We survey mine tunnels for mineral clients and build our own field equipment.
For lunar trials on Earth we need a lunar exploration rover prototype: a remotely driven wheeled vehicle that analyses the ground with a laser spectrometer.

1. Two a year, built by two fitters in our prototype machine and sheet-metal shop. Nothing may need its own mould or die.
2. It passes a 900 mm wide opening with its wheels straight. Length stays within 1,700 mm at any wheel angle, height within 1,000 mm.
3. Mass ready to run, with payload and laptop: 75 kg at most.
4. All wheels stay on the ground where one side climbs 300 mm between its front and rear wheels while the other side falls as much. Clear height under the body and its sensors: 200 mm on level ground.
5. 0.5 m/s on the level; climbs and holds on a firm, dry 20° slope.
6. It turns on the spot and drives straight sideways.
7. Two hours of level driving with everything on, from 24 V.
8. It runs on our stock 12 x 5.00-6 tyres with foam inserts.
9. The spectrometer weighs about 10 kg with its housing and gives off 85 W. Its optics stay free of dust, and its laser head within 30 K of the outside air. The beam meets the ground at least 200 mm ahead of the front tyres, 0.6 to 1.0 m from the window.
10. The housing bears a hand leaning on it with 300 N.
11. Under the body hang a gamma detector (120 mm diameter, 52 high), a pulse counter (100 x 130 x 56) and a neutron detector (58 mm diameter, 96 high).
12. On top: a 13-inch laptop, and a rear-view camera with lamp, tilted remotely from 20° down to 35° up.
13. Anyone can stop it by hand or by radio, and it then stays put, also without power. Every stop, and opening the housing, turns the laser off. With a flat battery it can still be pushed.
14. Dry, dusty tunnels; no rain.
15. Visitors will see it: it should look wrapped in gold film.

The designer's answer:

## What the ground asks of a wheel

I size the structure at 87 kg, my present estimate, although the target is 75 kg. That is 853 N.

- **Slope:** 853 × sin 20° = 292 N, plus 80 N of rolling drag at a coefficient of 0.1. Shared by four wheels of 152 mm radius, this is 372 × 0.152 / 4 = 14.1 Nm each.
- **One wheel over a hole:** two diagonal wheels carry everything, 427 N each. About a pivot midway along the wheelbase, that is 427 × 0.575 = 246 Nm. Peak traction, 35 / 0.152 = 230 N at the ground, 368 mm below the pivot, brings it to 330 Nm.
- **Hand on the instrument:** 300 N at its front edge, 495 mm ahead of the pivots, is 149 Nm of pitch.

## Staying on twisted ground and moving sideways

| Choice | Taken | Rejected, and why |
|---|---|---|
| Suspension | Two rockers, four wheels | Rigid frame: on the specified twist the fourth wheel hangs 600 mm clear. Six wheels: about 12 kg more for two driven wheels |
| Levelling the body | Bar and two links | Bevel gears between the pivots: they would stand where the harnesses leave the hollow shafts |
| Steering | Each wheel, ±90° | Skid steering cannot drive sideways |
| Wheel drive | Actuator inboard of the wheel | Inside the rim: the actuator's cap reaches 94 mm from the axle, and the rim's bore has a radius of 73.7 mm |
| Beam | 45° down | 30° down from the same height: 535 / sin 30° = 1,070 mm, beyond the focus range |

The wheelbase is 1,150 mm and the track 690 mm. The specified twist needs asin(300 / 1,150) = 15° of rocker swing; the stops allow 20°. A spot turn needs atan(1,150 / 690) = 59° of steering.

The steering axis passes through the tyre's middle, so wheel load does not turn the steering. Scrubbing a standing wheel takes about 427 × 0.8 × 0.04 = 14 Nm, if the contact patch has a mean radius of 40 mm.

## One actuator, eight times

Steering and driving need similar torque, so one actuator does both. Only the steering ones get a stop pin, which runs in a groove and stops them at ±95°.

A 0.5 Nm frameless motor drives a 50:1 strain wave set: 0.5 × 50 × 0.7 = 17.5 Nm, rated at 17, against 14.1 Nm on the slope. The peak is 35 Nm. A planetary gearbox would do for the wheels, but its backlash would show at the steering. At 210°/s the rover makes 3.67 × 0.152 = 0.56 m/s.

The spring-applied brake holds 0.6 × 50 = 30 Nm; the slope asks 292 × 0.152 / 4 = 11 Nm.

One double-row bearing carries the output. In steering, peak traction of 35 / 0.152 = 230 N and a side force of 215 N, half the wheel's load, act 362 mm below it: √(230² + 215²) × 0.362 = 114 Nm. The bearing's supplier must confirm this moment.

The servo drive and connector sit beside the motor's axis, which sets the 140 mm cap 24 mm off centre.

## Carrying the wheel load to the body

The wheel bracket is bent from 8 mm plate. The 427 N act 72 mm from its leg, and a 215 N side force acts 316 mm below its top plate: 31 + 68 = 99 Nm. Over 104 × 8² / 6 = 1,109 mm³ that is 89 MPa at the bend, or 107 MPa with its curvature; 5052-H32 yields at 160 MPa.

The rocker tubes are 45 × 2 mm. At the housing's face, 427 × 0.517 + 230 × 0.336 = 298 Nm over 2,781 mm³ gives 107 MPa; a 215 N side force makes it 117, and 6061-T6 yields at 240 MPa.

Each rocker turns on a hollow 30 mm shaft in two 6006 bearings, 62 mm apart between centres. Two keys hold its crank. With 330 Nm on the stop, each key carries 330 / 0.015 / 2 = 11 kN over 3 × 19.5 mm, or 188 MPa; C45 yields at 305. But the keyways leave only 2 mm of wall over the bore. With 420 mm² enclosed, that is 330,000 / (2 × 420 × 2) = 196 MPa in shear, where C45 yields at 176: the shaft needs a stronger steel, such as tempered 42CrMo4.

Links with M8 rod ends join the 80 mm cranks to the bar. A leaning hand loads each with 149 / 2 / 0.08 = 0.93 kN.

## Keeping the laser cool and clean

Air blown through the optics would bring dust in, so their room is closed. Heat passes through the 8 mm optical plate into a finned sink, which hangs in a sealed well; a fan outside blows through the fins. About five sixths of the 85 W go this way: 71 W × 0.23 K/W = 16 K. I estimate 24 K at the laser head.

Two 45° brackets bolt through the front frame rails, with crush sleeves in the tubes. A dowel in each cradle rail holds the case on the slope while its bolts are out.

## Materials and processes at two a year

| Pieces | Material | Process, and what it asks |
|---|---|---|
| Body frame | 6061-T6 tube, 20 × 20 × 3; two solid bearers, two 8 mm ribs | Sawn, ribs laser cut, TIG welded; drilled after welding |
| Walls, decks, trays, wheel brackets | 5052-H32, 2, 3 and 8 mm | Laser and brake; inside radius 12 on the 8 mm plate |
| Actuator housings | 6061-T6 | Turned, milled; pilots centre the stack |
| Output shafts | 7075-T6 | Turned, drilled |
| Rocker housings, sockets, pivot blocks | 6061-T6 | Milled from solid |
| Cranks | 7075-T6 | Milled, bored, keyways broached |
| Pivot and rotor shafts | C45; the pivot shafts have to change to a stronger steel | Turned, milled |
| Rims, spoke rings | 6061-T6 | Turned, milled; split, because a foam-filled tyre cannot be levered on |
| Instrument panels | Phenolic laminate, 2 mm | Milled; the walls bedded in silicone |
| Joint covers, actuator caps, mast head, fan duct | PA12 | Powder printed; no mould |

Motors, gear sets, brakes, bearings, drives, battery, optics and detectors are bought.

## Power, stops and cables

A 700 Wh, 24 V pack feeds an 80 A fuse, main switch and contactor. The stop button and radio receiver act on a two-channel safety relay, which cuts the contactor, the drives' torque and the brake supply. The laser's arming relay drops with every stop and when any of the housing's six panels comes off: each carries a magnet, and the six switches lie in series.

One 8 mm harness per corner runs through the pivot's 18 mm bore and the rocker tube, two in each pivot. A loop 315 mm long goes on to the wheel actuator; full lock takes 265 mm.

## Building and servicing it

Weld the frame; fit the floor, pivot blocks, walls and instrument brackets, the sheets bedded in silicone. Build the eight actuators and both rockers on the bench, and draw the finished harnesses in from the corners. Slide the rockers into their bearings, then fit cranks, bar and links, and trim the body level. Battery, electronics, decks, mast and instrument follow, the main deck again in silicone. Last, creased gold film is glued on the walls, cut out round controls, radio parts, lamps and screws, and left off behind the rocker housings, whose flanges turn 3 mm from the wall. It ends 20 mm below the nose deck, so that the tape over that joint sticks to smooth metal.

The nose deck carries nothing and lifts off for service of fuses and contactor. Gold film tape closes its joint and is renewed each time. Four screws release the fan duct from outside.

## Check against the brief

| Need | Verdict |
|---|---|
| 1 Volume, no moulds | No moulds: met, no piece needs its own tool. The fitters' hours for two a year have to be worked out |
| 2 Size | Met: about 812 wide; 1,454 long, about 1,520 while steering; about 885 high |
| 3 Mass 75 kg | **Missed:** about 87 kg, to be weighed; shedding 12 kg takes lighter actuators and frame. Question to the buyer: will 87 kg do? |
| 4 Twist, clear height | Met: 1,150 × sin 20° = 393 mm; 326 − 96 = 230 mm |
| 5 Speed, slope | Speed met, 0.56 m/s; 14.1 of 17 Nm on the slope, grip to be tested |
| 6 Spot turn, sideways | Range met, ±90°; scrub torque to be tested |
| 7 Two hours | To be tested: about 290 W (drives 85, instrument 88, brakes 56, the rest 60) gives 700 / 290 = 2.4 h |
| 8 Tyres | Met: 6-inch rim; the nominal 305 × 127 mm tyre clears the bracket by 7.5 and 4.5 mm |
| 9 Spectrometer | Beam met: 756 mm, landing 257 mm ahead of the tyres. Temperature and dust to be tested; the housing's lid and underside still need a seal |
| 10 Hand, 300 N | To be tested, once the lid has a rib or thicker sheet: it is 2 mm laminate over a 314 × 374 mm opening |
| 11 Sensors | Met: 120 × 52, 100 × 130 × 56 and 58 × 96 mm, all under the floor |
| 12 Laptop, camera | Met: 230 × 305 mm laptop on the deck; 25° down, 40° up |
| 13 Stops, pushing | Brakes hold 30 against 11 Nm; each of the housing's six panels has a laser switch, because one at the lid alone would leave five other ways in. The only stop button is on the left wall, so the right one needs its own. Stop chain and pushing effort to be tested |
| 14 Dust | To be tested: the body has no gaskets; its seams are bedded in silicone, and gold film tape closes the nose deck's joint |
| 15 Gold look | Met at the arms: pleated, painted covers. The body still needs its creased gold film, because its gold-anodised walls are flat and show no folds |

Weak spots:

- The 35 Nm peak exceeds the gear set's 25 Nm rating, so it is for short bursts only, and the gear's maker must confirm those.
- If one rocker meets its stop before the other, that stop takes both sides' load, 492 Nm, and the bar's post 2 × 246 / 0.08 = 6.2 kN, too much for its 8 mm plate. Trimming the body level makes both meet together. Trim can slip, and if the plate gives way the body tips about its pivots: post, plate and their screws must be sized for peak traction too, 2 × 330 / 0.08 = 8.3 kN, at some cost in mass. The links pull 100 mm above the plate's seat, and its screws stand 137 mm apart, so bearer and front rail must carry 8.3 × 100 / 137 = 6.1 kN each: the frame has to be worked out with them, at the lower strength beside its welds.
- Beside the wheels, the drives hang to about 95 mm above the ground.
- Pushing a rover with a flat pack needs 24 V at the charge socket to open the brakes. A small 24 V pack for this has to come with the rover, limited to 5 A, because the socket also charges the flat battery; the brakes draw 56 / 24 = 2.3 A of it, and a test must show that they open meanwhile.

The model that follows doesn't have the stronger post, plate, frame and pivot shafts yet, nor the stiffer lid, the seals of the instrument's lid and underside, second stop button, small pack and gold film. To be done next:

1. Holding up release: the bar's post, plate and screws with the frame under them, the pivot shafts' steel, the instrument's lid and seals, the bearing supplier's answer on 114 Nm, the gear maker's on 35 Nm, and the buyer's on mass.
2. Before it first drives, even in the shop: the second stop button and the test of the stop chain. Before the laser first fires in the open: its hazard distance from the maker's data, and a beam guard or eyewear for everyone within it. Before the first tunnel run: the tests of pushing with the operator's pack and of the body's seals.

design.py (build123d, millimetres) builds the pieces and their assembly, and ends with product, the parts list, where each made piece names the folder of its shop programs. Its other words: bodies: what moves as one, the first standing still; joins: how the copies of a body hold; joints: a tree, each at 0 in the pose drawn; stops: copies that meet at the end of a range; loops: pins that close a linkage; couples: gears, screws, belts and cables; rolls: how it runs on the floor; cables: drawn only; order: each copy with the way it comes from, and how far; show: about six seconds of the product at work; along: threaded on before the wire is fixed; carries: the load of its use; yearly: how many are made in a year; spec: the ratings, loads, sizes and flows of such a product; drives: what moves each axis. Part 1 of 5:

FILE: design.py
"""Lunar prospecting rover, ground prototype: two rockers, four steered and driven wheels, a laser spectrometer on its nose."""
from collections import namedtuple
from functools import cache
from math import asin, atan, copysign, cos, degrees, radians, sin, sqrt, tan

from build123d import *


# ---------------------------------------------------------------- sizes
# +x is the instrument end, +y the left side.
WHEELBASE, TRACK = 1150, 690
TYRE_R, TYRE_W, TREAD_BLOCKS = 152, 118, 20  # 12x5.00-6 as it stands on this rim; its nominal 305 x 127 clears the bracket by 7.5 and 4.5
BEAD_R, BEAD_W, RIM_R = 76.2, 92, 82  # 6-inch rim
STEER_Z, PIVOT_Z, TUBE_Z = 320, 368, 336
ROCKER_SWING, STEER_SWING = 20, 90
FIT = 0.02  # what a pilot's radius gives up to its bore
SEAT_PRESS, SHAFT_PRESS = 0.01, 0.01  # interference of bearings: M7 in the housing, k5 on the shaft
DOWEL_PRESS, BOND_PLAY = 0.03, 0.05

# Actuator, along its own z from the output face; its cap stands off toward +y
NOSE_R, BARREL_R, CAP_R, CAP_OFF = 35, 50, 70, 24
NOSE_Z, MOUNT_Z, SPLIT_Z, SHIELD_Z, TRAY_Z, CAP_Z = 14, 56, 79, 117, 122, 152
BARREL_PCD, OUTPUT_PCD, PILOT_D, FLANGE_R, FLANGE_T = 88, 50, 25, 34.5, 12
MAIN_BEARING, MAIN_Z, SEAL, SHIM = (35, 55, 20), 32, (40, 50, 7), 0.5
LOCK_SWING, LOCK_R, LOCK_PIN, LOCK_GROOVE = 95, 30, (5, 20), (6, 7)  # the steering's hard stop: a pin of the output in a groove of the nose
FLEX_Z, FLEX_PCD, FLEX_BORE, SPLINE_Z, SPLINE_T, SPLINE_R, SPLINE_PCD = 55, 24, 16, 75, 8, 35, 62  # size 20 gear set
FLEX_BOSS_R, FLEX_RELIEF = 16.3, 0.8  # the cup's boss, and the room under its diaphragm, which cones by less than 0.1
ROTOR_BEARING, ROTOR_SEATS = (12, 24, 6), (89, 115)
STATOR_R, STATOR_Z, STACK, MAGNET_BORE = 38, 100, 10, 28
ROTOR_ENDS, ROTOR_FLAT, ROTOR_BORE, ROD_D, ROD_ENDS = (70, 134), 5, 5.2, 4, (44, 138.5)
ROD_BUSH, BUSH_PRESS = (4.2, 6, 8), 0.08  # free bore, reamed seat and length; pressed in, its bore closes to 4.08 to 4.12
MAGNET, MAGNET_SEAT, HOLDER_D, HOLDER_GAP = (6, 2.5), 2, 9, 1  # the encoders' magnet and its holder
BRAKE_Z, BRAKE_R, BRAKE_T, BRAKE_PCD, BRAKE_PILOT = 124, 24, 14, 42, (18, 2)
HUB_SQUARE, HUB_CORNER, HUB_SCREW_Z = 17, 10.2, 131  # the brake's hub
SPACER_T, BOARD_T, ENCODER_R = 6, 1.6, 25.5
DRIVE_Y, PLUG_Y, LEAD_X, THIN = 49, 78, -32.5, 2
CAP_SCREW_R, CAP_ANGLES, GASKET, GASKET_GAP = 60, (-5, 55, 125, 185), (3, 3), 2  # an 8 mm driver passes the drive sleeve to every screw
RATIO = 50

# Wheel bracket and wheel
BRACKET_T, BRACKET_W, BRACKET_R, LEG_Y = 8, 104, 60, 68
BRACKET_BEND = 12  # the inside radius that 8 mm plate bears
AXLE_DROP = STEER_Z - TYRE_R
WHEEL_MID = MOUNT_Z - LEG_Y - BRACKET_T  # the tyre's middle on the actuator's z
BEAD_IN, BEAD_OUT = WHEEL_MID + BEAD_W / 2, WHEEL_MID - BEAD_W / 2
RIM_WALL, RIM_WEB, HUB_FLOOR, HUB_R, HUB_FACE = 2.5, 4, 6, 30, BEAD_OUT - 10
RIM_RELIEF = 0.3  # the barrel stops short of the spoke ring, which seats on the web alone
PRY_NOTCH = (8, 1.5)  # two of them let a screwdriver under the hub cap's lip
SPOKES, SPOKE_W, WINDOW_RADII, WINDOW_CORNER = 6, 15, (38, 76), 6.5

# Rocker
TUBE_D, TUBE_WALL, TUBE_PLAY, TUBE_START, TUBE_PIN = 45, 2, 0.3, 20, 20
PLATE_T, TAIL_W, SOCKET_FROM, SOCKET_TO, SOCKET_DEPTH = 12, 60, 108, 170, 45
PLATE_Z = MOUNT_Z - PLATE_T
SOCKET_AXIS = TUBE_Z - STEER_Z
SOCKET_H = 2 * (PLATE_Z - SOCKET_AXIS)
TUBE_END = SOCKET_TO - SOCKET_DEPTH
TUBE_L = WHEELBASE / 2 - TUBE_END - TUBE_START
HOUSING_Y, HOUSING_L, HOUSING_D, HOUSING_TOP, HOUSING_BOTTOM, HOUSING_SLOPE = 291, 116, 84, 47, -68, 50
HOUSING_BORE, HOUSING_PCD = 50, 72
HOUSING_TUBE = (TUBE_Z - PIVOT_Z, TRACK / 2 - HOUSING_Y)
HOUSING_POCKETS = ((0, HOUSING_BORE, 44), (-8, 32, 66))  # height, diameter and depth of the cable way

# Pivots and differential
PIVOT_BEARING, BLOCK_Y, BLOCK_L, BLOCK_LIP = (30, 55, 13), 173, 80, 5
BLOCK_OUTLINE = [(39.5, -38), (39.5, -20), (60, -20), (60, 66), (28, 66), (28, 40)]
BLOCK_STEP = (32, 24)  # height of its back, and the thickness of the ears that take the stop pins
RETAINER_T, RETAINER_PCD = 3, 66
SHAFT_BORE, SHAFT_FLANGE_R, SHAFT_FLANGE_T = 18, 45, 8
# Each harness is finished and tested on the bench, then drawn in from its corner, so the pod's plug passes no hole. Its two single-pole housings and its signal plug
# go one behind the other through plate, tube and shaft, where the other harness leaves 10 for a housing 7.9 thick; then the poles are slid together.
HARNESS_D, POLE = 8, (7.9, 8.4, 24.6)  # Powerpole 15/45 housing
PANEL_BORE, DUST_RING = 42, (44, 57, 3.5)  # a felt ring between flange and wall, squeezed to 3, keeps dust out of the body
SHAFT_SLIDE, THREAD_UNDER = 0.014, 0.1  # under the bearings' bore: g6 journals, and the thread's crests
CRANK_Y, CRANK_T, CRANK_R, CRANK_W = 145, 20, 80, 24
NUT_R, NUT_H, NUT_WASHER_T, NUT_THROUGH = 22, 9, 4, 5  # the shaft stands through the nut by its chamfer and two full pitches
NUT_Y = CRANK_Y - NUT_WASHER_T
SHAFT_END = NUT_Y - NUT_H - NUT_THROUGH
KEY, KEY_H, KEY_DEPTH, KEYWAY_L = 8, 7, 4, 28  # DIN 6885 for a 30 shaft
BUFFER_D, BUFFER_L, BUFFER_R, STOP_PIN, STOP_PIN_L = 28, 22, 70, 16, 50
BALL_W, BALL_LIFT, ROD_END_L = 12, 6, 36
BAR_X, BAR_T, BAR_HUB, BAR_BEARING, BAR_PCD = 120, 20, 32, (20, 42, 16), 53
BAR_ARM = CRANK_Y - BALL_LIFT - BALL_W / 2
LINK_Z = PIVOT_Z + CRANK_R
BAR_Z = LINK_Z - BALL_W / 2 - BALL_LIFT - BAR_T
POST_PLATE_T, POST_PLATE_W, POST_PLATE_SCREW = 8, 80, 30

# Body
FRONT, SEAM, SHOULDER, REAR, HALF_W, BELLY, DECK_TOP = 200, -207, -355, -435, 280, 326, 547
NOSE_ANGLE, WALL, FLOOR_T, DECK_T = 51, 3, 2, 2
RAIL, RAIL_WALL, RIB_T, BEARER_X = 20, 3, 8, 50
FLOOR_Z, DECK_Z = BELLY + FLOOR_T, DECK_TOP - DECK_T
RAIL_Y, RAIL_X, CROSS_HALF = HALF_W - WALL - RAIL / 2, FRONT - WALL - RAIL / 2, HALF_W - WALL - RAIL
RAIL_ZS = (FLOOR_Z + RAIL / 2, DECK_Z - RAIL / 2)
RAIL_MID, RAIL_L, POST_L = (SEAM + RAIL_X) / 2, RAIL_X - SEAM + RAIL, DECK_Z - FLOOR_Z - 2 * RAIL
PANEL_H = DECK_Z - FLOOR_Z
SIDE_SCREWS, LID_SCREWS, FRONT_SCREWS, FRONT_LID_SCREWS, SEAM_SCREWS = (-170, 0, 170), (-182, -62, 62, 182), (-100, 100), (-200, -70, 70, 200), (-100, 100)
DECK_SEAM_SCREWS = (-180, 180)
NOSE_LID_X, NOSE_LID_Y = (-230, -290, -346), (168, 80)
STOP_AT, RECEIVER_AT, METER_AT = (-40, 509), (-30, 465), (112, 508)
SWITCH_AT, AERIAL_AT, AERIAL_BLOCK, AERIAL_PITCH = (-4, 484), (-48, 520), (60, 34, 22), 32
LIGHTS_Y, LIGHTS_Z = (25, 60, 95), 497
GLANDS = [(160, -40), (160, 0), (160, 215)]
BATTERY, STRAP_W, PAD_T, BUMPER = (128, 280, 112), 80, 4, (5, 240, 16)
BATTERY_X = (SEAM - BEARER_X) / 2
BATTERY_PLUG, BATTERY_PLUG_AT, PLUG_SEAT = (64, 47, 21), (70, 85), 20  # size 120 housing, in the pack's rear face
SHELF_Z, SHELF_X, SHELF_HALF, PILLAR_Y = 468, (-62, 165), 200, 60
# Fuses, contactor, harness plugs and battery plug lie in the nose, whose deck carries nothing and is the service lid.
POWER_Z, POWER_X, POWER_HALF = FLOOR_Z + 30, (-405, -225), 175
POWER_BOARD, POWER_AT, POWER_LIFT = (170, 140), (-315, -103), 14

# Instrument: its own x runs along the beam, z up from its base
CASE_L, CASE_W, CASE_H, CASE_TILT, CASE_AT = 350, 420, 180, 45, (120, 0, 706)
BASE_T, BASE_W, TOP_T, TOP_W, CORNER, CARBON, EDGE, SCREW_IN = 8, 28, 6, 18, 15, 2, 8, 13
CORNER_L = CASE_H - BASE_T - TOP_T - CARBON
BATTEN_W, BATTEN_H = 6, 10
EARS_X, EAR_Y, EAR_R = (16, 175, 334), 227, 16
APERTURE, APERTURE_R, APERTURE_T, WINDOW = (45, 112), 55, 9, (80, 3)
PURGE_AT, SOCKET_AT, WARNING_AT = (226, 143), (-138, 132), (310, 134)
ISOLATORS, ISOLATOR_H, ISOLATOR_STUD, BENCH, BENCH_T = [(55, -120), (55, 120), (327, 0)], 20, 6, (40, 338, 170), 8
SINK_AT, SINK_L, SINK_BASE, FINS, FIN_T, FIN_H, FIN_PITCH = (192, -70), 200, 6, 16, 1.2, 34, 5.4  # under laser head and controller
SINK_PLAY, WELL_RIM, WELL_GAP = (19, 3, 2), 8, 5.6  # room at the fins' ends, sides and tips; the square foam strip on the rim is squeezed by 30 %
DUCT_L, DUCT_FLANGE, FAN, FAN_T, FAN_PITCH, FAN_BORE, GUARD_PITCH, GUARD_BAR = 160, 2.5, 80, 15, 71.5, 76, 8.5, 1.5
BREATHER_AT, FAN_LEAD_AT = (280, 110), (180, -142)  # in the underside
MOUNT_HOLE, MOUNT_SLOT, MOUNT_DEPTH = 5.03, 6, 9  # each dowelled mount stands on its two pins with a hole and a slot
CRADLE_DOWEL, LID_SWITCH_Y = (255, 197), 34
WALL_SWITCH, BOTTOM_SWITCH = (132.5, 102), (200, 187)  # the walls' switches lie between the lid's screws: x on the flanks, y on the ends
UPRIGHT_Y, UPRIGHT_W, UPRIGHT_H, UPRIGHT_T, UPRIGHT_BOLT = 200, 116, 270, 6, 45
GUSSET_T, GUSSET_RIB, CRADLE, CRADLE_T = 10, 25, (150, 352, 190, 243), 8

# Mast and laptop
MAST_X, FOOT, FOOT_TOP, FOOT_H, FOOT_CROWN = -169, (76, 224), (56, 200), 42, 56
FOOT_SCREW_X, FOOT_SCREW_Y, FOOT_SEAT = 33, (-75, 0, 75), 10
FOOT_SOCKET_Z, FOOT_SEAM = 20, (31, 24)
MAST_D, MAST_SEAT, COLLAR_D, COLLAR_DROP = 20, 16, 24, 32
HEAD_Z, HEAD_R, HEAD_DROP, HEAD_HALF, SLOT_HALF, DRUM_R = 799, 42, 54, 33, 21, 36
LAPTOP, LAPTOP_AT, LID_ANGLE = (230, 305, 12), (10, 25), 49

UP, DOWN = (0, 0, 1), (0, 0, -1)
PITCH = {3: 0.5, 4: 0.7, 5: 0.8, 6: 1, 8: 1.25}
CLEAR = {3: 3.4, 4: 4.5, 5: 5.5, 6: 6.6, 8: 9}
LOW = (Align.CENTER, Align.CENTER, Align.MIN)


# ---------------------------------------------------------------- features
Drilling = namedtuple("Drilling", "at along d depth through tap tap_depth sink ream", defaults=(0, 0, 0, 0))


def circle_of(pcd, count, start=0, z=0):
    """Points on a bolt circle."""
    return [(pcd / 2 * cos(a := radians(start + 360 * k / count)), pcd / 2 * sin(a), z) for k in range(count)]


def plain(d, points, along, depth, through=True):
    return [Drilling(p, along, d, depth, through) for p in points]


def clearance(m, points, along, depth, sunk=False):
    return [Drilling(p, along, CLEAR[m], depth, True, sink=round(2.24 * m, 2) * sunk) for p in points]


def tapped(m, points, along, depth, through=False):
    """A blind thread is drilled three pitches deeper."""
    return [Drilling(p, along, round(m - PITCH[m], 1), depth + 3 * PITCH[m] * (not through), through, m, depth) for p in points]


def reamed(d, points, along, depth, through=True):
    """A blind one is drilled half a millimetre deeper."""
    return [Drilling(p, along, round(d - 0.2, 1), depth + 0.5 * (not through), through, tap_depth=depth, ream=d) for p in points]


def drill(*groups):
    """Cuts the holes of these lists from the part that is being built."""
    cutters = []
    for h in sum(groups, []):
        r = (h.tap or h.ream or h.d) / 2
        side = [(h.sink / 2, 0), (r, h.sink / 2 - r)] if h.sink else [(r, 0)]
        if h.through:
            side += [(r, h.depth), (0, h.depth)]
        else:
            side += [(r, h.tap_depth), (h.d / 2, h.tap_depth)] * bool(h.tap or h.ream) + [(h.d / 2, h.depth), (0, h.depth + 0.3 * h.d)]
        section = Face(Wire.make_polygon([(x, 0, z) for x, z in [(0, 0), *side]]))
        cutters.append(Solid.revolve(section, 360, Axis.Z).moved(Location(Plane(h.at, z_dir=h.along))))
    add(cutters, mode=Mode.SUBTRACT)


def chamfered(profile):
    """The corners of a profile of (r, z) or (r, z, chamfer)."""
    corners = []
    for before, point, after in zip([profile[-1], *profile], profile, [*profile[1:], profile[0]]):
        here = Vector(*point[:2])
        ends = [here + (Vector(*p[:2]) - here).normalized() * point[2] for p in (before, after)] if point[2:] else [here]
        corners += [(round(p.X, 4), round(p.Y, 4)) for p in ends]
    return corners


def turn(profile, mode=Mode.ADD):
    """Revolves a profile about z."""
    with BuildSketch(Plane.XZ) as section:
        Polygon(*chamfered(profile), align=None)
    revolve(section.sketch, Axis.Z, mode=mode)


def ring(inner, outer, z0, z1, edge=0.3):
    return [(r, z, edge) if edge else (r, z) for r, z in ((inner, z0), (outer, z0), (outer, z1), (inner, z1))]


def pierce(d, points):
    """Round holes in the sketch that is being drawn."""
    with Locations(*[p[:2] for p in points]):
        Circle(d / 2, mode=Mode.SUBTRACT)


def panel(x0, x1, y0, y1, corner=0, mode=Mode.ADD):
    """A rectangle between these edges in the sketch that is being drawn."""
    with Locations(((x0 + x1) / 2, (y0 + y1) / 2)):
        RectangleRounded(x1 - x0, y1 - y0, corner, mode=mode) if corner else Rectangle(x1 - x0, y1 - y0, mode=mode)


def block(x0, x1, y0, y1, z0, z1, mode=Mode.ADD):
    with Locations(((x0 + x1) / 2, (y0 + y1) / 2, z0)):
        Box(x1 - x0, y1 - y0, z1 - z0, align=LOW, mode=mode)


def rod(d, start, along, length, mode=Mode.ADD):
    add(Solid.make_cylinder(d / 2, length, Plane(start, z_dir=along)), mode=mode)


def hexagon(across, z0, z1, mode=Mode.ADD):
    with BuildSketch(Plane.XY.offset(z0)) as section:
        RegularPolygon(across / 2, 6, major_radius=False)
    extrude(section.sketch, z1 - z0, mode=mode)


def seat_r(bearing):
    return (bearing[1] - SEAT_PRESS) / 2


def journal_r(bearing):
    return (bearing[0] + SHAFT_PRESS) / 2


def lifted(points, z):
    return [(p[0], p[1], z) for p in points]


def grid(xs, ys, z=0):
    return [(x, y, z) for x in xs for y in ys]


def around(centre, points):
    return [(centre[0] + p[0], centre[1] + p[1], 0) for p in points]


def both(v):
    return -v, v


# ---------------------------------------------------------------- actuator, eight alike
MAIN_TOP, SPLINE_TOP = MAIN_Z + MAIN_BEARING[2], SPLINE_Z + SPLINE_T
# Each ring of the output bearing has a shim, chosen in steps of 0.02 from the measured stack, so that it is nipped by 0.01 to 0.03
# when the circular spline lies on its seat and the clamp ring on the shaft.
SHIM_TOP = MAIN_TOP + SHIM
MOUNT_POINTS, BARREL_POINTS = circle_of(BARREL_PCD, 4), circle_of(BARREL_PCD, 4, 45)
OUTPUT_POINTS, DOWEL_POINT = circle_of(OUTPUT_PCD, 6), circle_of(OUTPUT_PCD, 1, 90)
FLEX_POINTS, SPLINE_POINTS = circle_of(FLEX_PCD, 8), circle_of(SPLINE_PCD, 12)
BRAKE_POINTS, BOARD_POINTS, BRAKE_TOP = circle_of(BRAKE_PCD, 3), circle_of(BRAKE_PCD, 3, 270), BRAKE_Z + BRAKE_T
CAP_POINTS = [(CAP_SCREW_R * cos(radians(a)), CAP_OFF + CAP_SCREW_R * sin(radians(a)), 0) for a in CAP_ANGLES]
DRIVE_POINTS, LOCK_POINT = grid(both(18), [DRIVE_Y + 8]), circle_of(2 * LOCK_R, 1, 270)
LOCK_ARC = LOCK_SWING - round(degrees((LOCK_GROOVE[0] - LOCK_PIN[0]) / 2 / LOCK_R))

GEAR_HOUSING = [(SEAL[1] / 2, NOSE_Z, 0.5), (NOSE_R - FIT, NOSE_Z, 0.5), (NOSE_R - FIT, MOUNT_Z), (BARREL_R, MOUNT_Z, 0.5), (BARREL_R, SPLIT_Z, 0.5),
                (SPLINE_R, SPLIT_Z, 0.5), (SPLINE_R, SPLINE_Z), (seat_r(MAIN_BEARING), SPLINE_Z, 0.5), (seat_r(MAIN_BEARING), MAIN_Z), (24, MAIN_Z),
                (24, NOSE_Z + SEAL[2]), (SEAL[1] / 2, NOSE_Z + SEAL[2])]
GEAR_HOUSING_HOLES = (tapped(5, lifted(MOUNT_POINTS, MOUNT_Z), UP, 14) + tapped(4, lifted(BARREL_POINTS, SPLIT_Z), DOWN, 12)
                      + tapped(3, lifted(SPLINE_POINTS, SPLINE_Z), DOWN, 10) + plain(10, circle_of(85, 8, 22.5, SPLIT_Z), DOWN, 17, False))


def lock_groove():
    with BuildSketch(Plane.XY.offset(NOSE_Z)) as groove:
        SlotArc(Edge.make_circle(LOCK_R, start_angle=270 - LOCK_ARC, end_angle=270 + LOCK_ARC), LOCK_GROOVE[0])
    return groove.sketch


def make_gear_housing():
    with BuildPart() as part:
        turn(GEAR_HOUSING)
        extrude(lock_groove(), LOCK_GROOVE[1], dir=UP, mode=Mode.SUBTRACT)
        drill(GEAR_HOUSING_HOLES)
    return part.part


OUTPUT_SHAFT = [(0, -7.5), (PILOT_D / 2 - FIT, -7.5, 0.8), (PILOT_D / 2 - FIT, 0), (FLANGE_R, 0, 0.5), (FLANGE_R, FLANGE_T, 0.5), (SEAL[0] / 2, FLANGE_T),
                (SEAL[0] / 2, MAIN_Z, 0.8), (journal_r(MAIN_BEARING), MAIN_Z), (journal_r(MAIN_BEARING), SHIM_TOP, 0.3), (FLEX_BORE / 2 - FIT, SHIM_TOP),
                (FLEX_BORE / 2 - FIT, FLEX_Z + 3, 0.5), (0, FLEX_Z + 3)]
# The stop pin is bonded in a slip fit, which leaves no standing stress in the flange's rim and seals the hole; bracket and groove shut it in.
OUTPUT_SHAFT_HOLES = (tapped(5, OUTPUT_POINTS, UP, FLANGE_T, True) + reamed(5 - DOWEL_PRESS, DOWEL_POINT, UP, FLANGE_T) + reamed(LOCK_PIN[0] + BOND_PLAY, LOCK_POINT, UP, FLANGE_T)
                      + tapped(5, lifted(FLEX_POINTS, SHIM_TOP), DOWN, 11.5)
                      + reamed(ROD_D + 0.03, [(0, 0, FLEX_Z + 3)], DOWN, FLEX_Z + 3.5 - ROD_ENDS[0], False) + plain(16, [(0, 0, OUTPUT_SHAFT[0][1])], UP, 38, False))


def make_output_shaft():
    with BuildPart() as part:
        turn(OUTPUT_SHAFT)
        drill(OUTPUT_SHAFT_HOLES)
    return part.part


BEARING_SLEEVE = ring(26, MAIN_BEARING[1] / 2 - 0.05, SHIM_TOP, SPLINE_Z)


def make_bearing_sleeve():
    with BuildPart() as part:
        turn(BEARING_SLEEVE)
    return part.part


CLAMP_RING = [(FLEX_BORE / 2, SHIM_TOP, 0.3), (20.5, SHIM_TOP, 0.3), (20.5, FLEX_Z - FLEX_RELIEF, 0.3), (FLEX_BOSS_R, FLEX_Z - FLEX_RELIEF), (FLEX_BOSS_R, FLEX_Z, 0.3),
              (FLEX_BORE / 2, FLEX_Z, 0.3)]
CLAMP_RING_HOLES = clearance(5, lifted(FLEX_POINTS, FLEX_Z), DOWN, FLEX_Z - SHIM_TOP)


def make_clamp_ring():
    """Bears on the flexspline's boss only; the diaphragm is free on both sides."""
    with BuildPart() as part:
        turn(CLAMP_RING)
        drill(CLAMP_RING_HOLES)
    return part.part


def make_encoder_rod():
    """Carries the output's angle through the hollow rotor shaft."""
    with BuildPart() as part:
        rod(ROD_D, (0, 0, ROD_ENDS[0]), UP, ROD_ENDS[1] - ROD_ENDS[0])
    return part.part


BUSH_PROFILE = [(ROD_BUSH[0] / 2, 0), ((ROD_BUSH[1] + BUSH_PRESS) / 2, 0), ((ROD_BUSH[1] + BUSH_PRESS) / 2, ROD_BUSH[2], 0.2), (ROD_BUSH[0] / 2, ROD_BUSH[2], 0.5)]


def make_rod_bush():
    """Steadies the rod, which its cone leads in, and keeps the gear's grease from the brake. It is pressed flush with the shaft's end."""
    with BuildPart() as part:
        turn(BUSH_PROFILE)
    return part.part


HOLDER_Z, HOLDER_TOP, HOLDER_BORE, MAGNET_POCKET = ROTOR_ENDS[1] + HOLDER_GAP, ROD_ENDS[1] + MAGNET_SEAT, ROD_D + BOND_PLAY, MAGNET[0] + BOND_PLAY
MAGNET_HOLDER = [(HOLDER_BORE / 2, HOLDER_Z, 0.3), (HOLDER_D / 2, HOLDER_Z, 0.3), (HOLDER_D / 2, HOLDER_TOP, 0.3), (MAGNET_POCKET / 2, HOLDER_TOP, 0.3), (MAGNET_POCKET / 2, ROD_ENDS[1]),
                 (HOLDER_BORE / 2, ROD_ENDS[1])]


def make_magnet_holder():
    """Centres the magnet on the rod. It goes on after motor and brake, until the magnet meets the rod's end, with a low-strength compound that lets it be drawn off."""
    with BuildPart() as part:
        turn(MAGNET_HOLDER)
    return part.part


MOTOR_HOUSING = [(SPLINE_R, SPLIT_Z, 0.5), (BARREL_R, SPLIT_Z, 0.5), (BARREL_R, SHIELD_Z, 0.5), (STATOR_R, SHIELD_Z, 0.5), (STATOR_R, STATOR_Z), (36.5, STATOR_Z),
                 (36.5, ROTOR_SEATS[0] + 6), (seat_r(ROTOR_BEARING), ROTOR_SEATS[0] + 6, 0.5), (seat_r(ROTOR_BEARING), ROTOR_SEATS[0]), (10, ROTOR_SEATS[0]),
                 (10, ROTOR_SEATS[0] - 2), (SPLINE_R, ROTOR_SEATS[0] - 2)]
WAIST_R, WAIST_FLANGE = 41, 6
WAIST = (SPLIT_Z + WAIST_FLANGE, SHIELD_Z - WAIST_FLANGE)
MOTOR_HOUSING_HOLES = clearance(4, lifted(BARREL_POINTS, SHIELD_Z), DOWN, WAIST_FLANGE) + clearance(4, lifted(BARREL_POINTS, SPLIT_Z), UP, WAIST_FLANGE)


def make_motor_housing():
    with BuildPart() as part:
        turn(MOTOR_HOUSING)
        turn(ring(WAIST_R, BARREL_R + 1, *WAIST, 0), Mode.SUBTRACT)
        drill(MOTOR_HOUSING_HOLES)
    return part.part


JOURNAL = journal_r(ROTOR_BEARING)
BUSH_Z, BUSH_DRILL = ROTOR_ENDS[1] - ROD_BUSH[2], (ROD_BUSH[1] - 0.2, ROD_BUSH[2] + 0.5)
ROTOR_SHAFT = [(ROTOR_BORE / 2, ROTOR_ENDS[0], 0.4), (JOURNAL, ROTOR_ENDS[0], 0.5), (JOURNAL, ROTOR_SEATS[0] + 6), (7.5, ROTOR_SEATS[0] + 6), (7.5, STATOR_Z - 3), (16, STATOR_Z - 3, 0.3),
               (16, STATOR_Z - 1, 0.3), (MAGNET_BORE / 2 - FIT, STATOR_Z - 1), (MAGNET_BORE / 2 - FIT, STATOR_Z + STACK + 1, 0.5), (7.5, STATOR_Z + STACK + 1),
               (7.5, ROTOR_SEATS[1]), (JOURNAL, ROTOR_SEATS[1]), (JOURNAL, ROTOR_ENDS[1], 0.5), (ROD_BUSH[1] / 2, ROTOR_ENDS[1], 0.3), (ROD_BUSH[1] / 2, BUSH_Z),
               (BUSH_DRILL[0] / 2, BUSH_Z), (BUSH_DRILL[0] / 2, ROTOR_ENDS[1] - BUSH_DRILL[1]), (ROTOR_BORE / 2, ROTOR_ENDS[1] - BUSH_DRILL[1])]
ROTOR_FLATS = ((ROTOR_ENDS[0], SPLINE_TOP), (BRAKE_Z + 3, ROTOR_ENDS[1]))  # for wave generator and brake hub


def make_rotor_shaft():
    with BuildPart() as part:
        turn(ROTOR_SHAFT)
        for z0, z1 in ROTOR_FLATS:
            block(ROTOR_FLAT, JOURNAL + 1, -JOURNAL, JOURNAL, z0, z1, Mode.SUBTRACT)
    return part.part


# The upper rotor bearing slides in its seat, on a wave spring that takes up the tolerances of the stack.
# The spring also keeps the lower bearing on its shoulder when braking pushes the wave generator out of its cup.
FLOAT_R, SPRING_Z, SPRING_GAP = ROTOR_BEARING[1] / 2 + 0.01, ROTOR_SEATS[1] + ROTOR_BEARING[2], 1
SPIGOT_R, SPIGOT_TOP = BRAKE_PILOT[0] - FIT, BRAKE_Z + BRAKE_PILOT[1] - 0.2
END_SHIELD = [(FLOAT_R, ROTOR_SEATS[1], 0.5), (STATOR_R - FIT, ROTOR_SEATS[1], 0.5), (STATOR_R - FIT, SHIELD_Z), (BARREL_R, SHIELD_Z, 0.5), (BARREL_R, TRAY_Z, 0.5),
              (25, TRAY_Z), (25, BRAKE_Z, 0.5), (SPIGOT_R, BRAKE_Z), (SPIGOT_R, SPIGOT_TOP, 0.5), (10, SPIGOT_TOP), (10, SPRING_Z + SPRING_GAP), (FLOAT_R, SPRING_Z + SPRING_GAP)]
END_SHIELD_HOLES = (clearance(4, lifted(BARREL_POINTS, TRAY_Z), DOWN, TRAY_Z - SHIELD_Z) + plain(7.5, [(LEAD_X, 0, TRAY_Z)], DOWN, TRAY_Z - ROTOR_SEATS[1])
                    + tapped(3, lifted(BRAKE_POINTS, BRAKE_Z), DOWN, BRAKE_Z - ROTOR_SEATS[1], True))


def make_end_shield():
    with BuildPart() as part:
        turn(END_SHIELD)
        drill(END_SHIELD_HOLES)
    return part.part


def make_pod_tray():
    """Carries and cools the servo drive; it is bedded on the end shield with flange sealant."""
    with BuildPart() as part:
        with BuildSketch():
            with Locations((0, CAP_OFF)):
                Circle(CAP_R)
            pierce(50.4, [(0, 0)])
            pierce(CLEAR[4], BARREL_POINTS)
            pierce(CLEAR[3], CAP_POINTS + DRIVE_POINTS)
            pierce(7, [(LEAD_X, 0)])
            pierce(20.3, [(0, PLUG_Y)])
        extrude(amount=THIN)
    return part.part


def make_pod_cap():
    """Its four bosses stand on the tray, and leave the gasket under its rim squeezed by a third. The gasket is thick and soft, so that it follows the rim on the side without screws."""
    height = CAP_Z - BRAKE_Z
    with BuildPart() as part:
        rod(2 * CAP_R, (0, 0, GASKET_GAP), UP, height - GASKET_GAP)
        fillet(part.edges().sort_by(Axis.Z)[-1], 3)
        Cylinder(CAP_R - THIN, height - THIN, align=LOW, mode=Mode.SUBTRACT)
        with Locations(*[Rotation(0, 0, angle) for angle in CAP_ANGLES]):
            rod(8, (CAP_SCREW_R, 0, 0), UP, height - 1)
            block(CAP_SCREW_R, CAP_R - 1.5, -1, 1, THIN, height - THIN)
            rod(2.3, (CAP_SCREW_R, 0, 0), UP, 10, Mode.SUBTRACT)
    return part.part


def make_encoder_board():
    with BuildPart() as part:
        with BuildSketch():
            Circle(ENCODER_R)
            pierce(3.2, BOARD_POINTS)
        extrude(amount=BOARD_T)
    return part.part


# ---------------------------------------------------------------- wheel bracket and wheel
BRACKET_HOLES = (clearance(5, lifted(OUTPUT_POINTS, -BRACKET_T), UP, BRACKET_T, True) + plain(5.2, DOWEL_POINT, DOWN, BRACKET_T) + reamed(PILOT_D, [(0, 0, 0)], DOWN, BRACKET_T)
                 + clearance(5, [(x, LEG_Y, z - AXLE_DROP) for x, z, _ in MOUNT_POINTS], (0, 1, 0), BRACKET_T))
LEG_BORE = 2 * NOSE_R + 0.6


def make_wheel_bracket():
    outer = LEG_Y + BRACKET_T
    with BuildPart() as part:
        with BuildSketch(Plane.YZ) as section:
            Polygon((0, 0), (0, -BRACKET_T), (LEG_Y, -BRACKET_T), (LEG_Y, -AXLE_DROP), (outer, -AXLE_DROP), (outer, 0), align=None)
            fillet(section.vertices().sort_by_distance((LEG_Y, -BRACKET_T, 0))[0], BRACKET_BEND)
            fillet(section.vertices().sort_by_distance((outer, 0, 0))[0], BRACKET_BEND + BRACKET_T)
        extrude(amount=BRACKET_W / 2, both=True)
        with BuildSketch():
            Circle(BRACKET_R)
            panel(-BRACKET_R, BRACKET_R, LEG_Y - BRACKET_BEND - 5, outer, mode=Mode.SUBTRACT)
        extrude(amount=-BRACKET_T)
        rod(BRACKET_W, (0, LEG_Y, -AXLE_DROP), (0, 1, 0), BRACKET_T)
        rod(LEG_BORE, (0, LEG_Y, -AXLE_DROP), (0, 1, 0), BRACKET_T, Mode.SUBTRACT)
        drill(BRACKET_HOLES)
    return part.part


RIM_END = BEAD_OUT + RIM_RELIEF
RIM = [(PILOT_D / 2, -RIM_WEB, 0.5), (BEAD_R - RIM_WALL, -RIM_WEB), (BEAD_R - RIM_WALL, RIM_END, 0.5), (BEAD_R, RIM_END, 1), (BEAD_R, BEAD_IN), (RIM_R, BEAD_IN, 1),
       (RIM_R, BEAD_IN + 4, 1), (BEAD_R - RIM_WALL, BEAD_IN + 4, 1), (BEAD_R - RIM_WALL, 0), (PILOT_D / 2, 0, 0.5)]
RIM_HOLES = clearance(5, OUTPUT_POINTS, DOWN, RIM_WEB) + plain(5.2, DOWEL_POINT, DOWN, RIM_WEB)


def make_rim():
    with BuildPart() as part:
        turn(RIM)
        drill(RIM_HOLES)
    return part.part


HUB_SEAT = -RIM_WEB - HUB_FLOOR
SPOKE_RING = [(HUB_R, HUB_FACE, 1), (WINDOW_RADII[0], HUB_FACE), (WINDOW_RADII[1], HUB_FACE + 4.5), (RIM_R, HUB_FACE + 4.5, 1), (RIM_R, BEAD_OUT, 1), (HUB_R + 3, BEAD_OUT),
              (HUB_R + 3, -RIM_WEB, 0.5), (PILOT_D / 2, -RIM_WEB, 0.5), (PILOT_D / 2, HUB_SEAT), (HUB_R, HUB_SEAT)]
SPOKE_RING_HOLES = clearance(5, lifted(OUTPUT_POINTS, -RIM_WEB), DOWN, HUB_FLOOR) + plain(5.2, lifted(DOWEL_POINT, -RIM_WEB), DOWN, HUB_FLOOR)


def spoke_windows():
    with BuildSketch() as windows:
        Circle(WINDOW_RADII[1])
        Circle(WINDOW_RADII[0], mode=Mode.SUBTRACT)
        with PolarLocations(RIM_R / 2, SPOKES):
            Rectangle(RIM_R, SPOKE_W, mode=Mode.SUBTRACT)
        fillet(windows.vertices(), WINDOW_CORNER)
    return windows.sketch


def make_spoke_ring():
    """The wheel's outer face; it is also the flange that keeps the tyre on."""
    with BuildPart() as part:
        turn(SPOKE_RING)
        extrude(spoke_windows(), -HUB_FACE, dir=DOWN, mode=Mode.SUBTRACT)
        block(*both(PRY_NOTCH[0] / 2), *both(WINDOW_RADII[0] + 1), HUB_FACE, HUB_FACE + PRY_NOTCH[1], Mode.SUBTRACT)
        drill(SPOKE_RING_HOLES)
    return part.part


HUB_CAP = [(0, -1.5), (HUB_R + 1.5, -1.5, 0.5), (HUB_R + 1.5, 0), (HUB_R - 0.1, 0), (HUB_R - 0.1, 7, 0.5), (HUB_R - 5, 7), (HUB_R - 5, 1), (0, 1)]
HUB_RING, HUB_GROOVE = 3, (HUB_R - 2.5, 1.5, 5.5)  # cord of the O-ring that holds the cap, squeezed 17 %; root and walls of its groove


def make_hub_cap():
    with BuildPart() as part:
        turn(HUB_CAP)
        turn(ring(HUB_GROOVE[0], HUB_R, *HUB_GROOVE[1:], 0), Mode.SUBTRACT)
    return part.part


def make_tyre():
    """Drawn free: the rubber of its beads grips the seat and is squeezed between the flanges of the split rim."""
    bead, side = BEAD_R - 0.8, BEAD_W / 2 + 1
    groove = [(18, 0), (6, 10), (2, 26), (-6, 34), (-3, 62), (-19, 62), (-16, 30), (-5, 22), (0, 6), (10, 0)]
    with BuildPart() as part:
        for tread in (0, 5):
            with BuildSketch(Plane.XZ) as section:
                with BuildLine():
                    half = [(RIM_R + 1, side), (96, 55 - tread / 5), (114, TYRE_W / 2 - tread / 5), (134 - tread / 2, 54 - tread / 2), (147 - tread, 33)]
                    Spline(*half, (TYRE_R - tread, 0), *[(r, -z) for r, z in half[::-1]])
                    Polyline(half[0], (bead + 2, side), (bead, side - 2), (bead, 2 - side), (bead + 2, -side), (half[0][0], -side))
                make_face()
                if tread:
                    panel(BEAD_R + 14, TYRE_R, -TYRE_W, TYRE_W, mode=Mode.INTERSECT)
            revolve(section.sketch, Axis.Z)
            if not tread:
                with BuildSketch(Plane.YZ.offset(120)) as chevron:
                    Polygon(*groove, *[(s, -z) for s, z in groove[-2:0:-1]], align=None)
                cutter = extrude(chevron.sketch, 40, dir=(1, 0, 0), mode=Mode.PRIVATE)
                with PolarLocations(0, TREAD_BLOCKS):
                    add(cutter, mode=Mode.SUBTRACT)
    return part.part


FOLDS, PLEATS, FILM = (0.5, 3, 0, 2, 3.5, 0.5, 2.5, 0, 1.5, 3, 1), 24, 2
# station, from, to, half width, fullness, share of the folds
SACK = [(17, -43, 43, 43, 2, 0), (23, -43, 43, 43, 2, 0), (33, -49, 52, 50, 2, 1.2), (42, -56, 60, 56, 2, 1.2), (52, -56, 67, 58, 2, 1.4), (62, -56, 75, 61, 2, 1.4),
        (72, -56, 84, 64, 2, 1.4), (82, -56, 91, 66, 2, 1.4), (92, -56, 94, 67, 2, 1.4), (102, -55, 94, 66, 2, 1.3), (113, -53.5, 92, 63, 2, 0), (119, -53.5, 92, 63, 2, 0)]
BOOT = [(-206, -11, 43, 27, 2, 0), (-197, -14, 48, 29, 2.2, 1), (-186, -16, 57, 33, 3, 1.2), (-173, -19, 68, 38, 5, 1), (-161, -19, 72, 38, 5, 1.4), (-148, -19, 76, 38, 5, 1.4),
        (-135, -19, 79, 39, 5, 1.4), (-122, -19, 80, 39, 5, 1.4), (-110, -20, 80, 40, 5, 0), (-104, -20, 80, 40, 5, 0), (-86, 8, 88, 43, 4, 1.2), (-64, 16, 90, 41, 4, 1.2),
        (-40, 28, 92, 40, 4, 0.5)]
SLEEVE = [(64, -52.5, 52.5, 52.5, 2, 0.2), (78, -52.5, 52.5, 52.5, 2, 0.7), (90, -53, 53, 53, 2, 1.2), (101, -52.5, 52.5, 52.5, 2, 0), (107, -52.5, 52.5, 52.5, 2, 0), (119, -54, 54, 54, 2, 1)]
WRAP = [(x, -24, 24, 24, 2, share) for x, share in ((39, 0.8), (52, 0), (58, 0), (76, 0.7), (97, 0.5), (118, 0.8), (146, 0.6), (170, 0.4), (198, 0.7), (222, 0.5), (251, 0.8),
                                                    (276, 0.6), (300, 0.9), (324, 0.9), (342, 0), (348, 0))]
LOOP_WINDOW = (28, 73, 62, 24)


def pleated(row, k, inset):
    """The corners of one section of a shroud."""
    _, low, high, half, full, share = row
    corners = []
    for i in range(PLEATS):
        a, out = radians(360 * (i + 0.5) / PLEATS), share * FOLDS[(i * (k % 3 + 2) + 5 * k) % len(FOLDS)] - inset
        corners.append(((half + out) * copysign(abs(cos(a)) ** (2 / full), cos(a)), (low + high) / 2 + ((high - low) / 2 + out) * copysign(abs(sin(a)) ** (2 / full), sin(a))))
    return corners


def folded(rows, plane, inset=0, ends=(0, 0)):
    """A ruled loft through the rows; ends moves its first and last section along the axis."""
    shifts = [ends[0], *[0] * (len(rows) - 2), ends[1]]
    return Solid.make_loft([Wire.make_polygon([plane.from_local_coords((*p, row[0] + shift)) for p in pleated(row, k, inset)]) for k, (row, shift) in enumerate(zip(rows, shifts))], ruled=True)


@cache
def corner_shroud():
    """Over steering actuator and tube socket, with the tube toward -x."""
    with BuildPart() as part:
        add(folded(SACK, Plane.XY))
        add(folded(BOOT, Plane.YZ))
        add(folded(SACK, Plane.XY, FILM, (FILM, 0.5)), mode=Mode.SUBTRACT)
        add(folded(BOOT, Plane.YZ, FILM, (3, 0)), mode=Mode.SUBTRACT)
        rod(2 * NOSE_R + 0.5, (0, 0, 0), UP, 30, Mode.SUBTRACT)
        rod(TUBE_D + 0.5, (-220, 0, SOCKET_AXIS), (1, 0, 0), 30, Mode.SUBTRACT)
        with BuildSketch(Plane.XZ.offset(-45)):
            with Locations(LOOP_WINDOW[:2]):
                SlotOverall(*LOOP_WINDOW[2:])
        extrude(amount=-60, mode=Mode.SUBTRACT)
    return part.part


def shroud_half(keep, mirrored):
    with BuildPart() as part:
        add(corner_shroud())
        split(bisect_by=Plane.ZX, keep=keep)
        if mirrored:
            mirror(about=Plane.YZ, mode=Mode.REPLACE)
    return part.part


def make_inner_shroud_a():
    return shroud_half(Keep.TOP, False)


def make_outer_shroud_a():
    return shroud_half(Keep.BOTTOM, False)


def make_inner_shroud_b():
    return shroud_half(Keep.TOP, True)


def make_outer_shroud_b():
    return shroud_half(Keep.BOTTOM, True)


def make_drive_sleeve():
    with BuildPart() as part:
        add(folded(SLEEVE, Plane.XY))
        rod(2 * BARREL_R + 0.4, (0, 0, 0), UP, CAP_Z, Mode.SUBTRACT)
    return part.part


def make_tube_sleeve():
    with BuildPart() as part:
        add(folded(WRAP, Plane.YZ))
        rod(TUBE_D + 0.4, (0, 0, 0), (1, 0, 0), TUBE_L, Mode.SUBTRACT)
    return part.part


def make_tie(row, plane):
    """A cable tie drawn round the plain band of a shroud."""
    with BuildPart() as part:
        with BuildSketch(plane.offset(row[0] + 0.6)):
            Polygon(*pleated(row, 0, -1.4), align=None)
            Polygon(*pleated(row, 0, 0), align=None, mode=Mode.SUBTRACT)
        extrude(amount=4.8)
    return part.part


# ---------------------------------------------------------------- rocker
SOCKET_POINTS = grid((-SOCKET_TO + 9, -SOCKET_FROM - 9), both(TAIL_W / 2 - 6))
PIN_X = -TUBE_END - TUBE_PIN
STEERING_PLATE_HOLES = clearance(5, lifted(MOUNT_POINTS + SOCKET_POINTS, PLATE_T), DOWN, PLATE_T) + tapped(6, [(PIN_X, 0, PLATE_T)], DOWN, PLATE_T, True)


def make_steering_plate():
    with BuildPart() as part:
        with BuildSketch() as outline:
            Circle(BARREL_R + 2)
            panel(-SOCKET_TO, 0, *both(TAIL_W / 2))
            fillet(outline.vertices().group_by(Axis.X)[1], 20)
            fillet(outline.vertices().group_by(Axis.X)[0], 3)
            with Locations((-SOCKET_FROM + 26, 0)):
                SlotOverall(42, 13, mode=Mode.SUBTRACT)  # cable way
            Circle(NOSE_R, mode=Mode.SUBTRACT)
        extrude(amount=PLATE_T)
        turn([(0, PLATE_T - 0.5), (NOSE_R, PLATE_T - 0.5), (NOSE_R + 0.5, PLATE_T), (0, PLATE_T)], Mode.SUBTRACT)
        drill(STEERING_PLATE_HOLES)
    return part.part


SOCKET_HOLES = tapped(5, lifted(SOCKET_POINTS, SOCKET_H / 2), DOWN, 10) + clearance(6, [(PIN_X, 0, SOCKET_H / 2)], DOWN, 6)


def tube_seat(start, along, depth):
    """A bonded seat for the rocker tube, with its lead-in."""
    r = (TUBE_D + TUBE_PLAY) / 2
    rod(2 * r, start, along, depth, Mode.SUBTRACT)
    add(Solid.make_cone(r + 0.5, r, 0.5, Plane(start, z_dir=along)), mode=Mode.SUBTRACT)


def make_tube_socket():
    with BuildPart() as part:
        block(-SOCKET_TO, -SOCKET_FROM, *both(TAIL_W / 2), *both(SOCKET_H / 2))
        tube_seat((-SOCKET_TO, 0, 0), (1, 0, 0), SOCKET_DEPTH)
        rod(TUBE_D - 2 * TUBE_WALL, (-SOCKET_TO, 0, 0), (1, 0, 0), SOCKET_TO, Mode.SUBTRACT)
        drill(SOCKET_HOLES)
    return part.part


TUBE_HOLES = clearance(6, [(TUBE_PIN, 0, -TUBE_D / 2)], UP, 5) + clearance(6, [(TUBE_L - TUBE_PIN, 0, TUBE_D / 2)], DOWN, 5)


def make_rocker_tube():
    with BuildPart() as part:
        with BuildSketch(Plane.YZ):
            Circle(TUBE_D / 2)
            Circle(TUBE_D / 2 - TUBE_WALL, mode=Mode.SUBTRACT)
        extrude(amount=TUBE_L)
        drill(TUBE_HOLES)
    return part.part


# Pivot pieces: z runs outward along the pivot's axis, y up.
HOUSING_POINTS = circle_of(HOUSING_PCD, 6)
HOUSING_SECTION = [(HOUSING_BOTTOM, 0), (HOUSING_TOP, 0), (HOUSING_TOP, HOUSING_D - HOUSING_SLOPE), (HOUSING_TOP - HOUSING_SLOPE, HOUSING_D), (HOUSING_BOTTOM, HOUSING_D)]
HOUSING_FLANGE_HOLES = tapped(6, HOUSING_POINTS, UP, 14) + plain(18, grid(both(45), [34]), UP, 24, False) + plain(24, grid(both(42), [-51]), UP, 20, False)
HOUSING_PIN_HOLES = tapped(6, [(x, HOUSING_BOTTOM, HOUSING_TUBE[1]) for x in both(TUBE_START + TUBE_PIN)], (0, 1, 0), 14, True)


def make_rocker_housing():
    with BuildPart() as part:
        with BuildSketch(Plane.YZ) as section:
            Polygon(*HOUSING_SECTION, align=None)
            fillet(section.vertices(), 3)
        extrude(amount=HOUSING_L / 2, both=True)
        for end in both(1):
            tube_seat((end * HOUSING_L / 2, *HOUSING_TUBE), (-end, 0, 0), HOUSING_L / 2 - TUBE_START)
        rod(TUBE_D - 2 * TUBE_WALL, (-HOUSING_L / 2, *HOUSING_TUBE), (1, 0, 0), HOUSING_L, Mode.SUBTRACT)
        for y, d, depth in HOUSING_POCKETS:
            rod(d, (0, y, 0), UP, depth, Mode.SUBTRACT)
        turn([(0, 0), (HOUSING_BORE / 2 + 0.5, 0), (HOUSING_BORE / 2, 0.5), (0, 0.5)], Mode.SUBTRACT)
        drill(HOUSING_FLANGE_HOLES, HOUSING_PIN_HOLES)
    return part.part


PIVOT_R, FLANGE_BACK, OUTER_SEAT = PIVOT_BEARING[0] / 2, HOUSING_Y - SHAFT_FLANGE_T - SHAFT_END, BLOCK_L - BLOCK_LIP
SHAFT_FACE, SHAFT_STEP, THREAD_L = HOUSING_Y - SHAFT_END, BLOCK_Y + OUTER_SEAT - SHAFT_END, CRANK_Y - SHAFT_END - 2
KEY_Z = CRANK_Y + CRANK_T / 2 - SHAFT_END
SLIDE_R, CREST_R = PIVOT_R - SHAFT_SLIDE / 2, PIVOT_R - THREAD_UNDER / 2
PIVOT_SHAFT = [(SHAFT_BORE / 2, 0, 1), (CREST_R, 0, 1.5), (CREST_R, THREAD_L), (SLIDE_R, THREAD_L + 1), (SLIDE_R, SHAFT_STEP), (18, SHAFT_STEP, 0.5), (18, FLANGE_BACK - 1),
               (19, FLANGE_BACK), (SHAFT_FLANGE_R, FLANGE_BACK, 0.5), (SHAFT_FLANGE_R, SHAFT_FACE, 0.5),
               (HOUSING_BORE / 2 - 3 * FIT, SHAFT_FACE), (HOUSING_BORE / 2 - 3 * FIT, SHAFT_FACE + 4, 0.5), (SHAFT_BORE / 2, SHAFT_FACE + 4, 1)]

PIVOT_SHAFT_HOLES = clearance(6, lifted(HOUSING_POINTS, FLANGE_BACK), UP, SHAFT_FLANGE_T, True)


def make_pivot_shaft():
    """Hollow for the harness. It slides into its bearings by hand, and a self-locking M30 x 1.5 nut clamps rings, spacers, crank and washer; two DIN 6885 keyways."""
    with BuildPart() as part:
        turn(PIVOT_SHAFT)
        for side in both(1):
            with BuildSketch(Plane.XZ.offset(side * (PIVOT_R - KEY_DEPTH))):
                with Locations((0, KEY_Z)):
                    SlotOverall(KEYWAY_L, KEY, rotation=90)
            extrude(amount=side * KEY, mode=Mode.SUBTRACT)
        drill(PIVOT_SHAFT_HOLES)
    return part.part


RETAINER_POINTS = circle_of(RETAINER_PCD, 3, 90)
BUFFER_ANGLE = radians(ROCKER_SWING) + asin((CRANK_W + BUFFER_D) / 2 / BUFFER_R)
BUFFER_POINTS = grid(both(BUFFER_R * sin(BUFFER_ANGLE)), [BUFFER_R * cos(BUFFER_ANGLE)])
BLOCK_BOLTS, STOP_PIN_OUT = (BLOCK_L / 2, BLOCK_L - 12), BLOCK_Y - CRANK_Y
BLOCK_FACE_HOLES = tapped(4, RETAINER_POINTS, UP, 9)
BLOCK_PIN_HOLES = reamed(STOP_PIN - DOWEL_PRESS, BUFFER_POINTS, UP, BLOCK_STEP[1])
BLOCK_FOOT_HOLES = clearance(6, [(x, BLOCK_STEP[0], z) for x in both(BEARER_X) for z in BLOCK_BOLTS], (0, -1, 0), BLOCK_STEP[0] - BLOCK_OUTLINE[2][1])
BLOCK_BORE = [(0, 0), (seat_r(PIVOT_BEARING) + 0.5, 0), (seat_r(PIVOT_BEARING), 0.5), (seat_r(PIVOT_BEARING), OUTER_SEAT), (24, OUTER_SEAT), (24, BLOCK_L), (0, BLOCK_L)]


def make_pivot_block():
    with BuildPart() as part:
        with BuildSketch():
            Polygon(*BLOCK_OUTLINE, *[(-x, y) for x, y in BLOCK_OUTLINE[::-1]], align=None)
        extrude(amount=BLOCK_L)
        block(*both(BLOCK_OUTLINE[3][0]), BLOCK_STEP[0], BLOCK_OUTLINE[3][1], BLOCK_STEP[1], BLOCK_L, Mode.SUBTRACT)
        turn(BLOCK_BORE, Mode.SUBTRACT)
        drill(BLOCK_FACE_HOLES, BLOCK_PIN_HOLES, BLOCK_FOOT_HOLES)
    return part.part


BEARING_GAP = OUTER_SEAT - 2 * PIVOT_BEARING[2]
OUTER_SPACER = ring(25, PIVOT_BEARING[1] / 2 - 0.05, 0, BEARING_GAP)
# The inner spacer's collar keeps it within 0.5 of the axis until the shaft is in.
INNER_SPACER = [(PIVOT_R + 0.05, 0, 0.6), (18, 0, 0.3), (18, BEARING_GAP / 2 - 6), (24.5, BEARING_GAP / 2 - 6, 0.3), (24.5, BEARING_GAP / 2 + 6, 0.3), (18, BEARING_GAP / 2 + 6),
                (18, BEARING_GAP, 0.3), (PIVOT_R + 0.05, BEARING_GAP, 0.6)]
CRANK_SPACER = ring(PIVOT_R + 0.05, 18, 0, BLOCK_Y - CRANK_Y - CRANK_T)
NUT_WASHER = ring(PIVOT_R + 0.05, NUT_R, 0, NUT_WASHER_T)


def make_outer_spacer():
    with BuildPart() as part:
        turn(OUTER_SPACER)
    return part.part


def make_inner_spacer():
    with BuildPart() as part:
        turn(INNER_SPACER)
    return part.part


def make_crank_spacer():
    with BuildPart() as part:
        turn(CRANK_SPACER)
    return part.part


def make_nut_washer():
    """A steel seat for the nut. It covers the ends of the keyways, so that the nut stands on whole thread."""
    with BuildPart() as part:
        turn(NUT_WASHER)
    return part.part


def make_retainer():
    with BuildPart() as part:
        with BuildSketch():
            Circle(RETAINER_PCD / 2 + 6)
            Circle(24, mode=Mode.SUBTRACT)
            pierce(CLEAR[4], RETAINER_POINTS)
        extrude(amount=RETAINER_T)
    return part.part


CRANK_BORE, KEYWAY_TOP = PIVOT_BEARING[0] + 0.05, PIVOT_R + 3.3
CRANK_HOLES = tapped(8, [(0, CRANK_R, CRANK_T)], DOWN, CRANK_T, True)


def make_crank():
    with BuildPart() as part:
        with BuildSketch() as outline:
            Circle(25)
            with Locations((0, CRANK_R / 2)):
                SlotCenterToCenter(CRANK_R, CRANK_W, rotation=90)
            fillet([v for v in outline.vertices() if 0 < v.Y < CRANK_R / 2], 10)
            Circle(CRANK_BORE / 2, mode=Mode.SUBTRACT)
        extrude(amount=CRANK_T)
        block(*both(KEY / 2), *both(KEYWAY_TOP), 0, CRANK_T, Mode.SUBTRACT)
        drill(CRANK_HOLES)
    return part.part


# ---------------------------------------------------------------- differential
BALL_SPACER = [(4.1, 0, 0.2), (8, 0, 0.2), (8, 3), (5.5, BALL_LIFT), (4.1, BALL_LIFT, 0.2)]


def make_ball_spacer():
    with BuildPart() as part:
        turn(BALL_SPACER)
    return part.part


BAR_POINTS, BAR_LIP = circle_of(BAR_PCD, 3), BAR_T - BAR_BEARING[2]
BAR_HOLES = tapped(4, lifted(BAR_POINTS, BAR_T), DOWN, 10) + tapped(8, grid([0], both(BAR_ARM), BAR_T), DOWN, BAR_T, True)
BAR_BORE = [(0, 0), (18, 0), (18, BAR_LIP), (seat_r(BAR_BEARING), BAR_LIP), (seat_r(BAR_BEARING), BAR_T - 0.5), (seat_r(BAR_BEARING) + 0.5, BAR_T), (0, BAR_T)]


def make_differential_bar():
    with BuildPart() as part:
        with BuildSketch() as outline:
            Polygon((-9, -BAR_ARM), (9, -BAR_ARM), (16, 0), (9, BAR_ARM), (-9, BAR_ARM), (-16, 0), align=None)
            with Locations((0, -BAR_ARM), (0, BAR_ARM)):
                Circle(9)
            Circle(BAR_HUB)
            fillet([v for v in outline.vertices() if 10 < abs(v.Y) < BAR_HUB], 20)
        extrude(amount=BAR_T)
        turn(BAR_BORE, Mode.SUBTRACT)
        drill(BAR_HOLES)
    return part.part


POST_Z = FLOOR_Z + RAIL + POST_PLATE_T
POST_SEAT, POST_POINTS = BAR_Z + BAR_LIP - POST_Z, circle_of(30, 3)
BAR_POST = [(0, -5), (6 - FIT, -5, 0.5), (6 - FIT, 0), (22, 0, 0.5), (22, 20), (13, 50), (13, POST_SEAT, 0.5), (journal_r(BAR_BEARING), POST_SEAT),
            (journal_r(BAR_BEARING), POST_SEAT + BAR_BEARING[2], 0.5), (0, POST_SEAT + BAR_BEARING[2])]
BAR_POST_HOLES = tapped(6, POST_POINTS, UP, 14) + tapped(8, [(0, 0, POST_SEAT + BAR_BEARING[2])], DOWN, 17)


def make_bar_post():
    with BuildPart() as part:
        turn(BAR_POST)
        drill(BAR_POST_HOLES)
    return part.part


PLATE_REAR, PLATE_FRONT = (grid([x - BAR_X], both(POST_PLATE_SCREW), POST_PLATE_T) for x in (BEARER_X, RAIL_X))
POST_PLATE_HOLES = (reamed(12, [(0, 0, POST_PLATE_T)], DOWN, POST_PLATE_T) + clearance(6, lifted(POST_POINTS, POST_PLATE_T), DOWN, POST_PLATE_T)
                    + clearance(5, PLATE_REAR, DOWN, POST_PLATE_T) + tapped(5, PLATE_FRONT, DOWN, POST_PLATE_T, True))


def make_post_plate():
    with BuildPart() as part:
        with BuildSketch():
            panel(BEARER_X - RAIL / 2 - BAR_X, RAIL_X + 8 - BAR_X, *both(POST_PLATE_W / 2), 5)
        extrude(amount=POST_PLATE_T)
        drill(POST_PLATE_HOLES)
    return part.part


ENCODER_GAP = 3
BAR_MAGNET_Z = SHELF_Z - SPACER_T - BOARD_T - ENCODER_GAP - MAGNET[1] - BAR_Z - BAR_T
BAR_CAP = [(17, 0, 0.3), (BAR_HUB, 0, 0.3), (BAR_HUB, 4, 0.3), (20, 4), (20, 12, 1), (5, 12), (5, BAR_MAGNET_Z + MAGNET_SEAT, 0.3), (0, BAR_MAGNET_Z + MAGNET_SEAT), (0, 9), (17, 9)]
BAR_CAP_HOLES = clearance(4, lifted(BAR_POINTS, 4), DOWN, 4) + plain(MAGNET_POCKET, [(0, 0, BAR_MAGNET_Z + MAGNET_SEAT)], DOWN, MAGNET_SEAT, False)
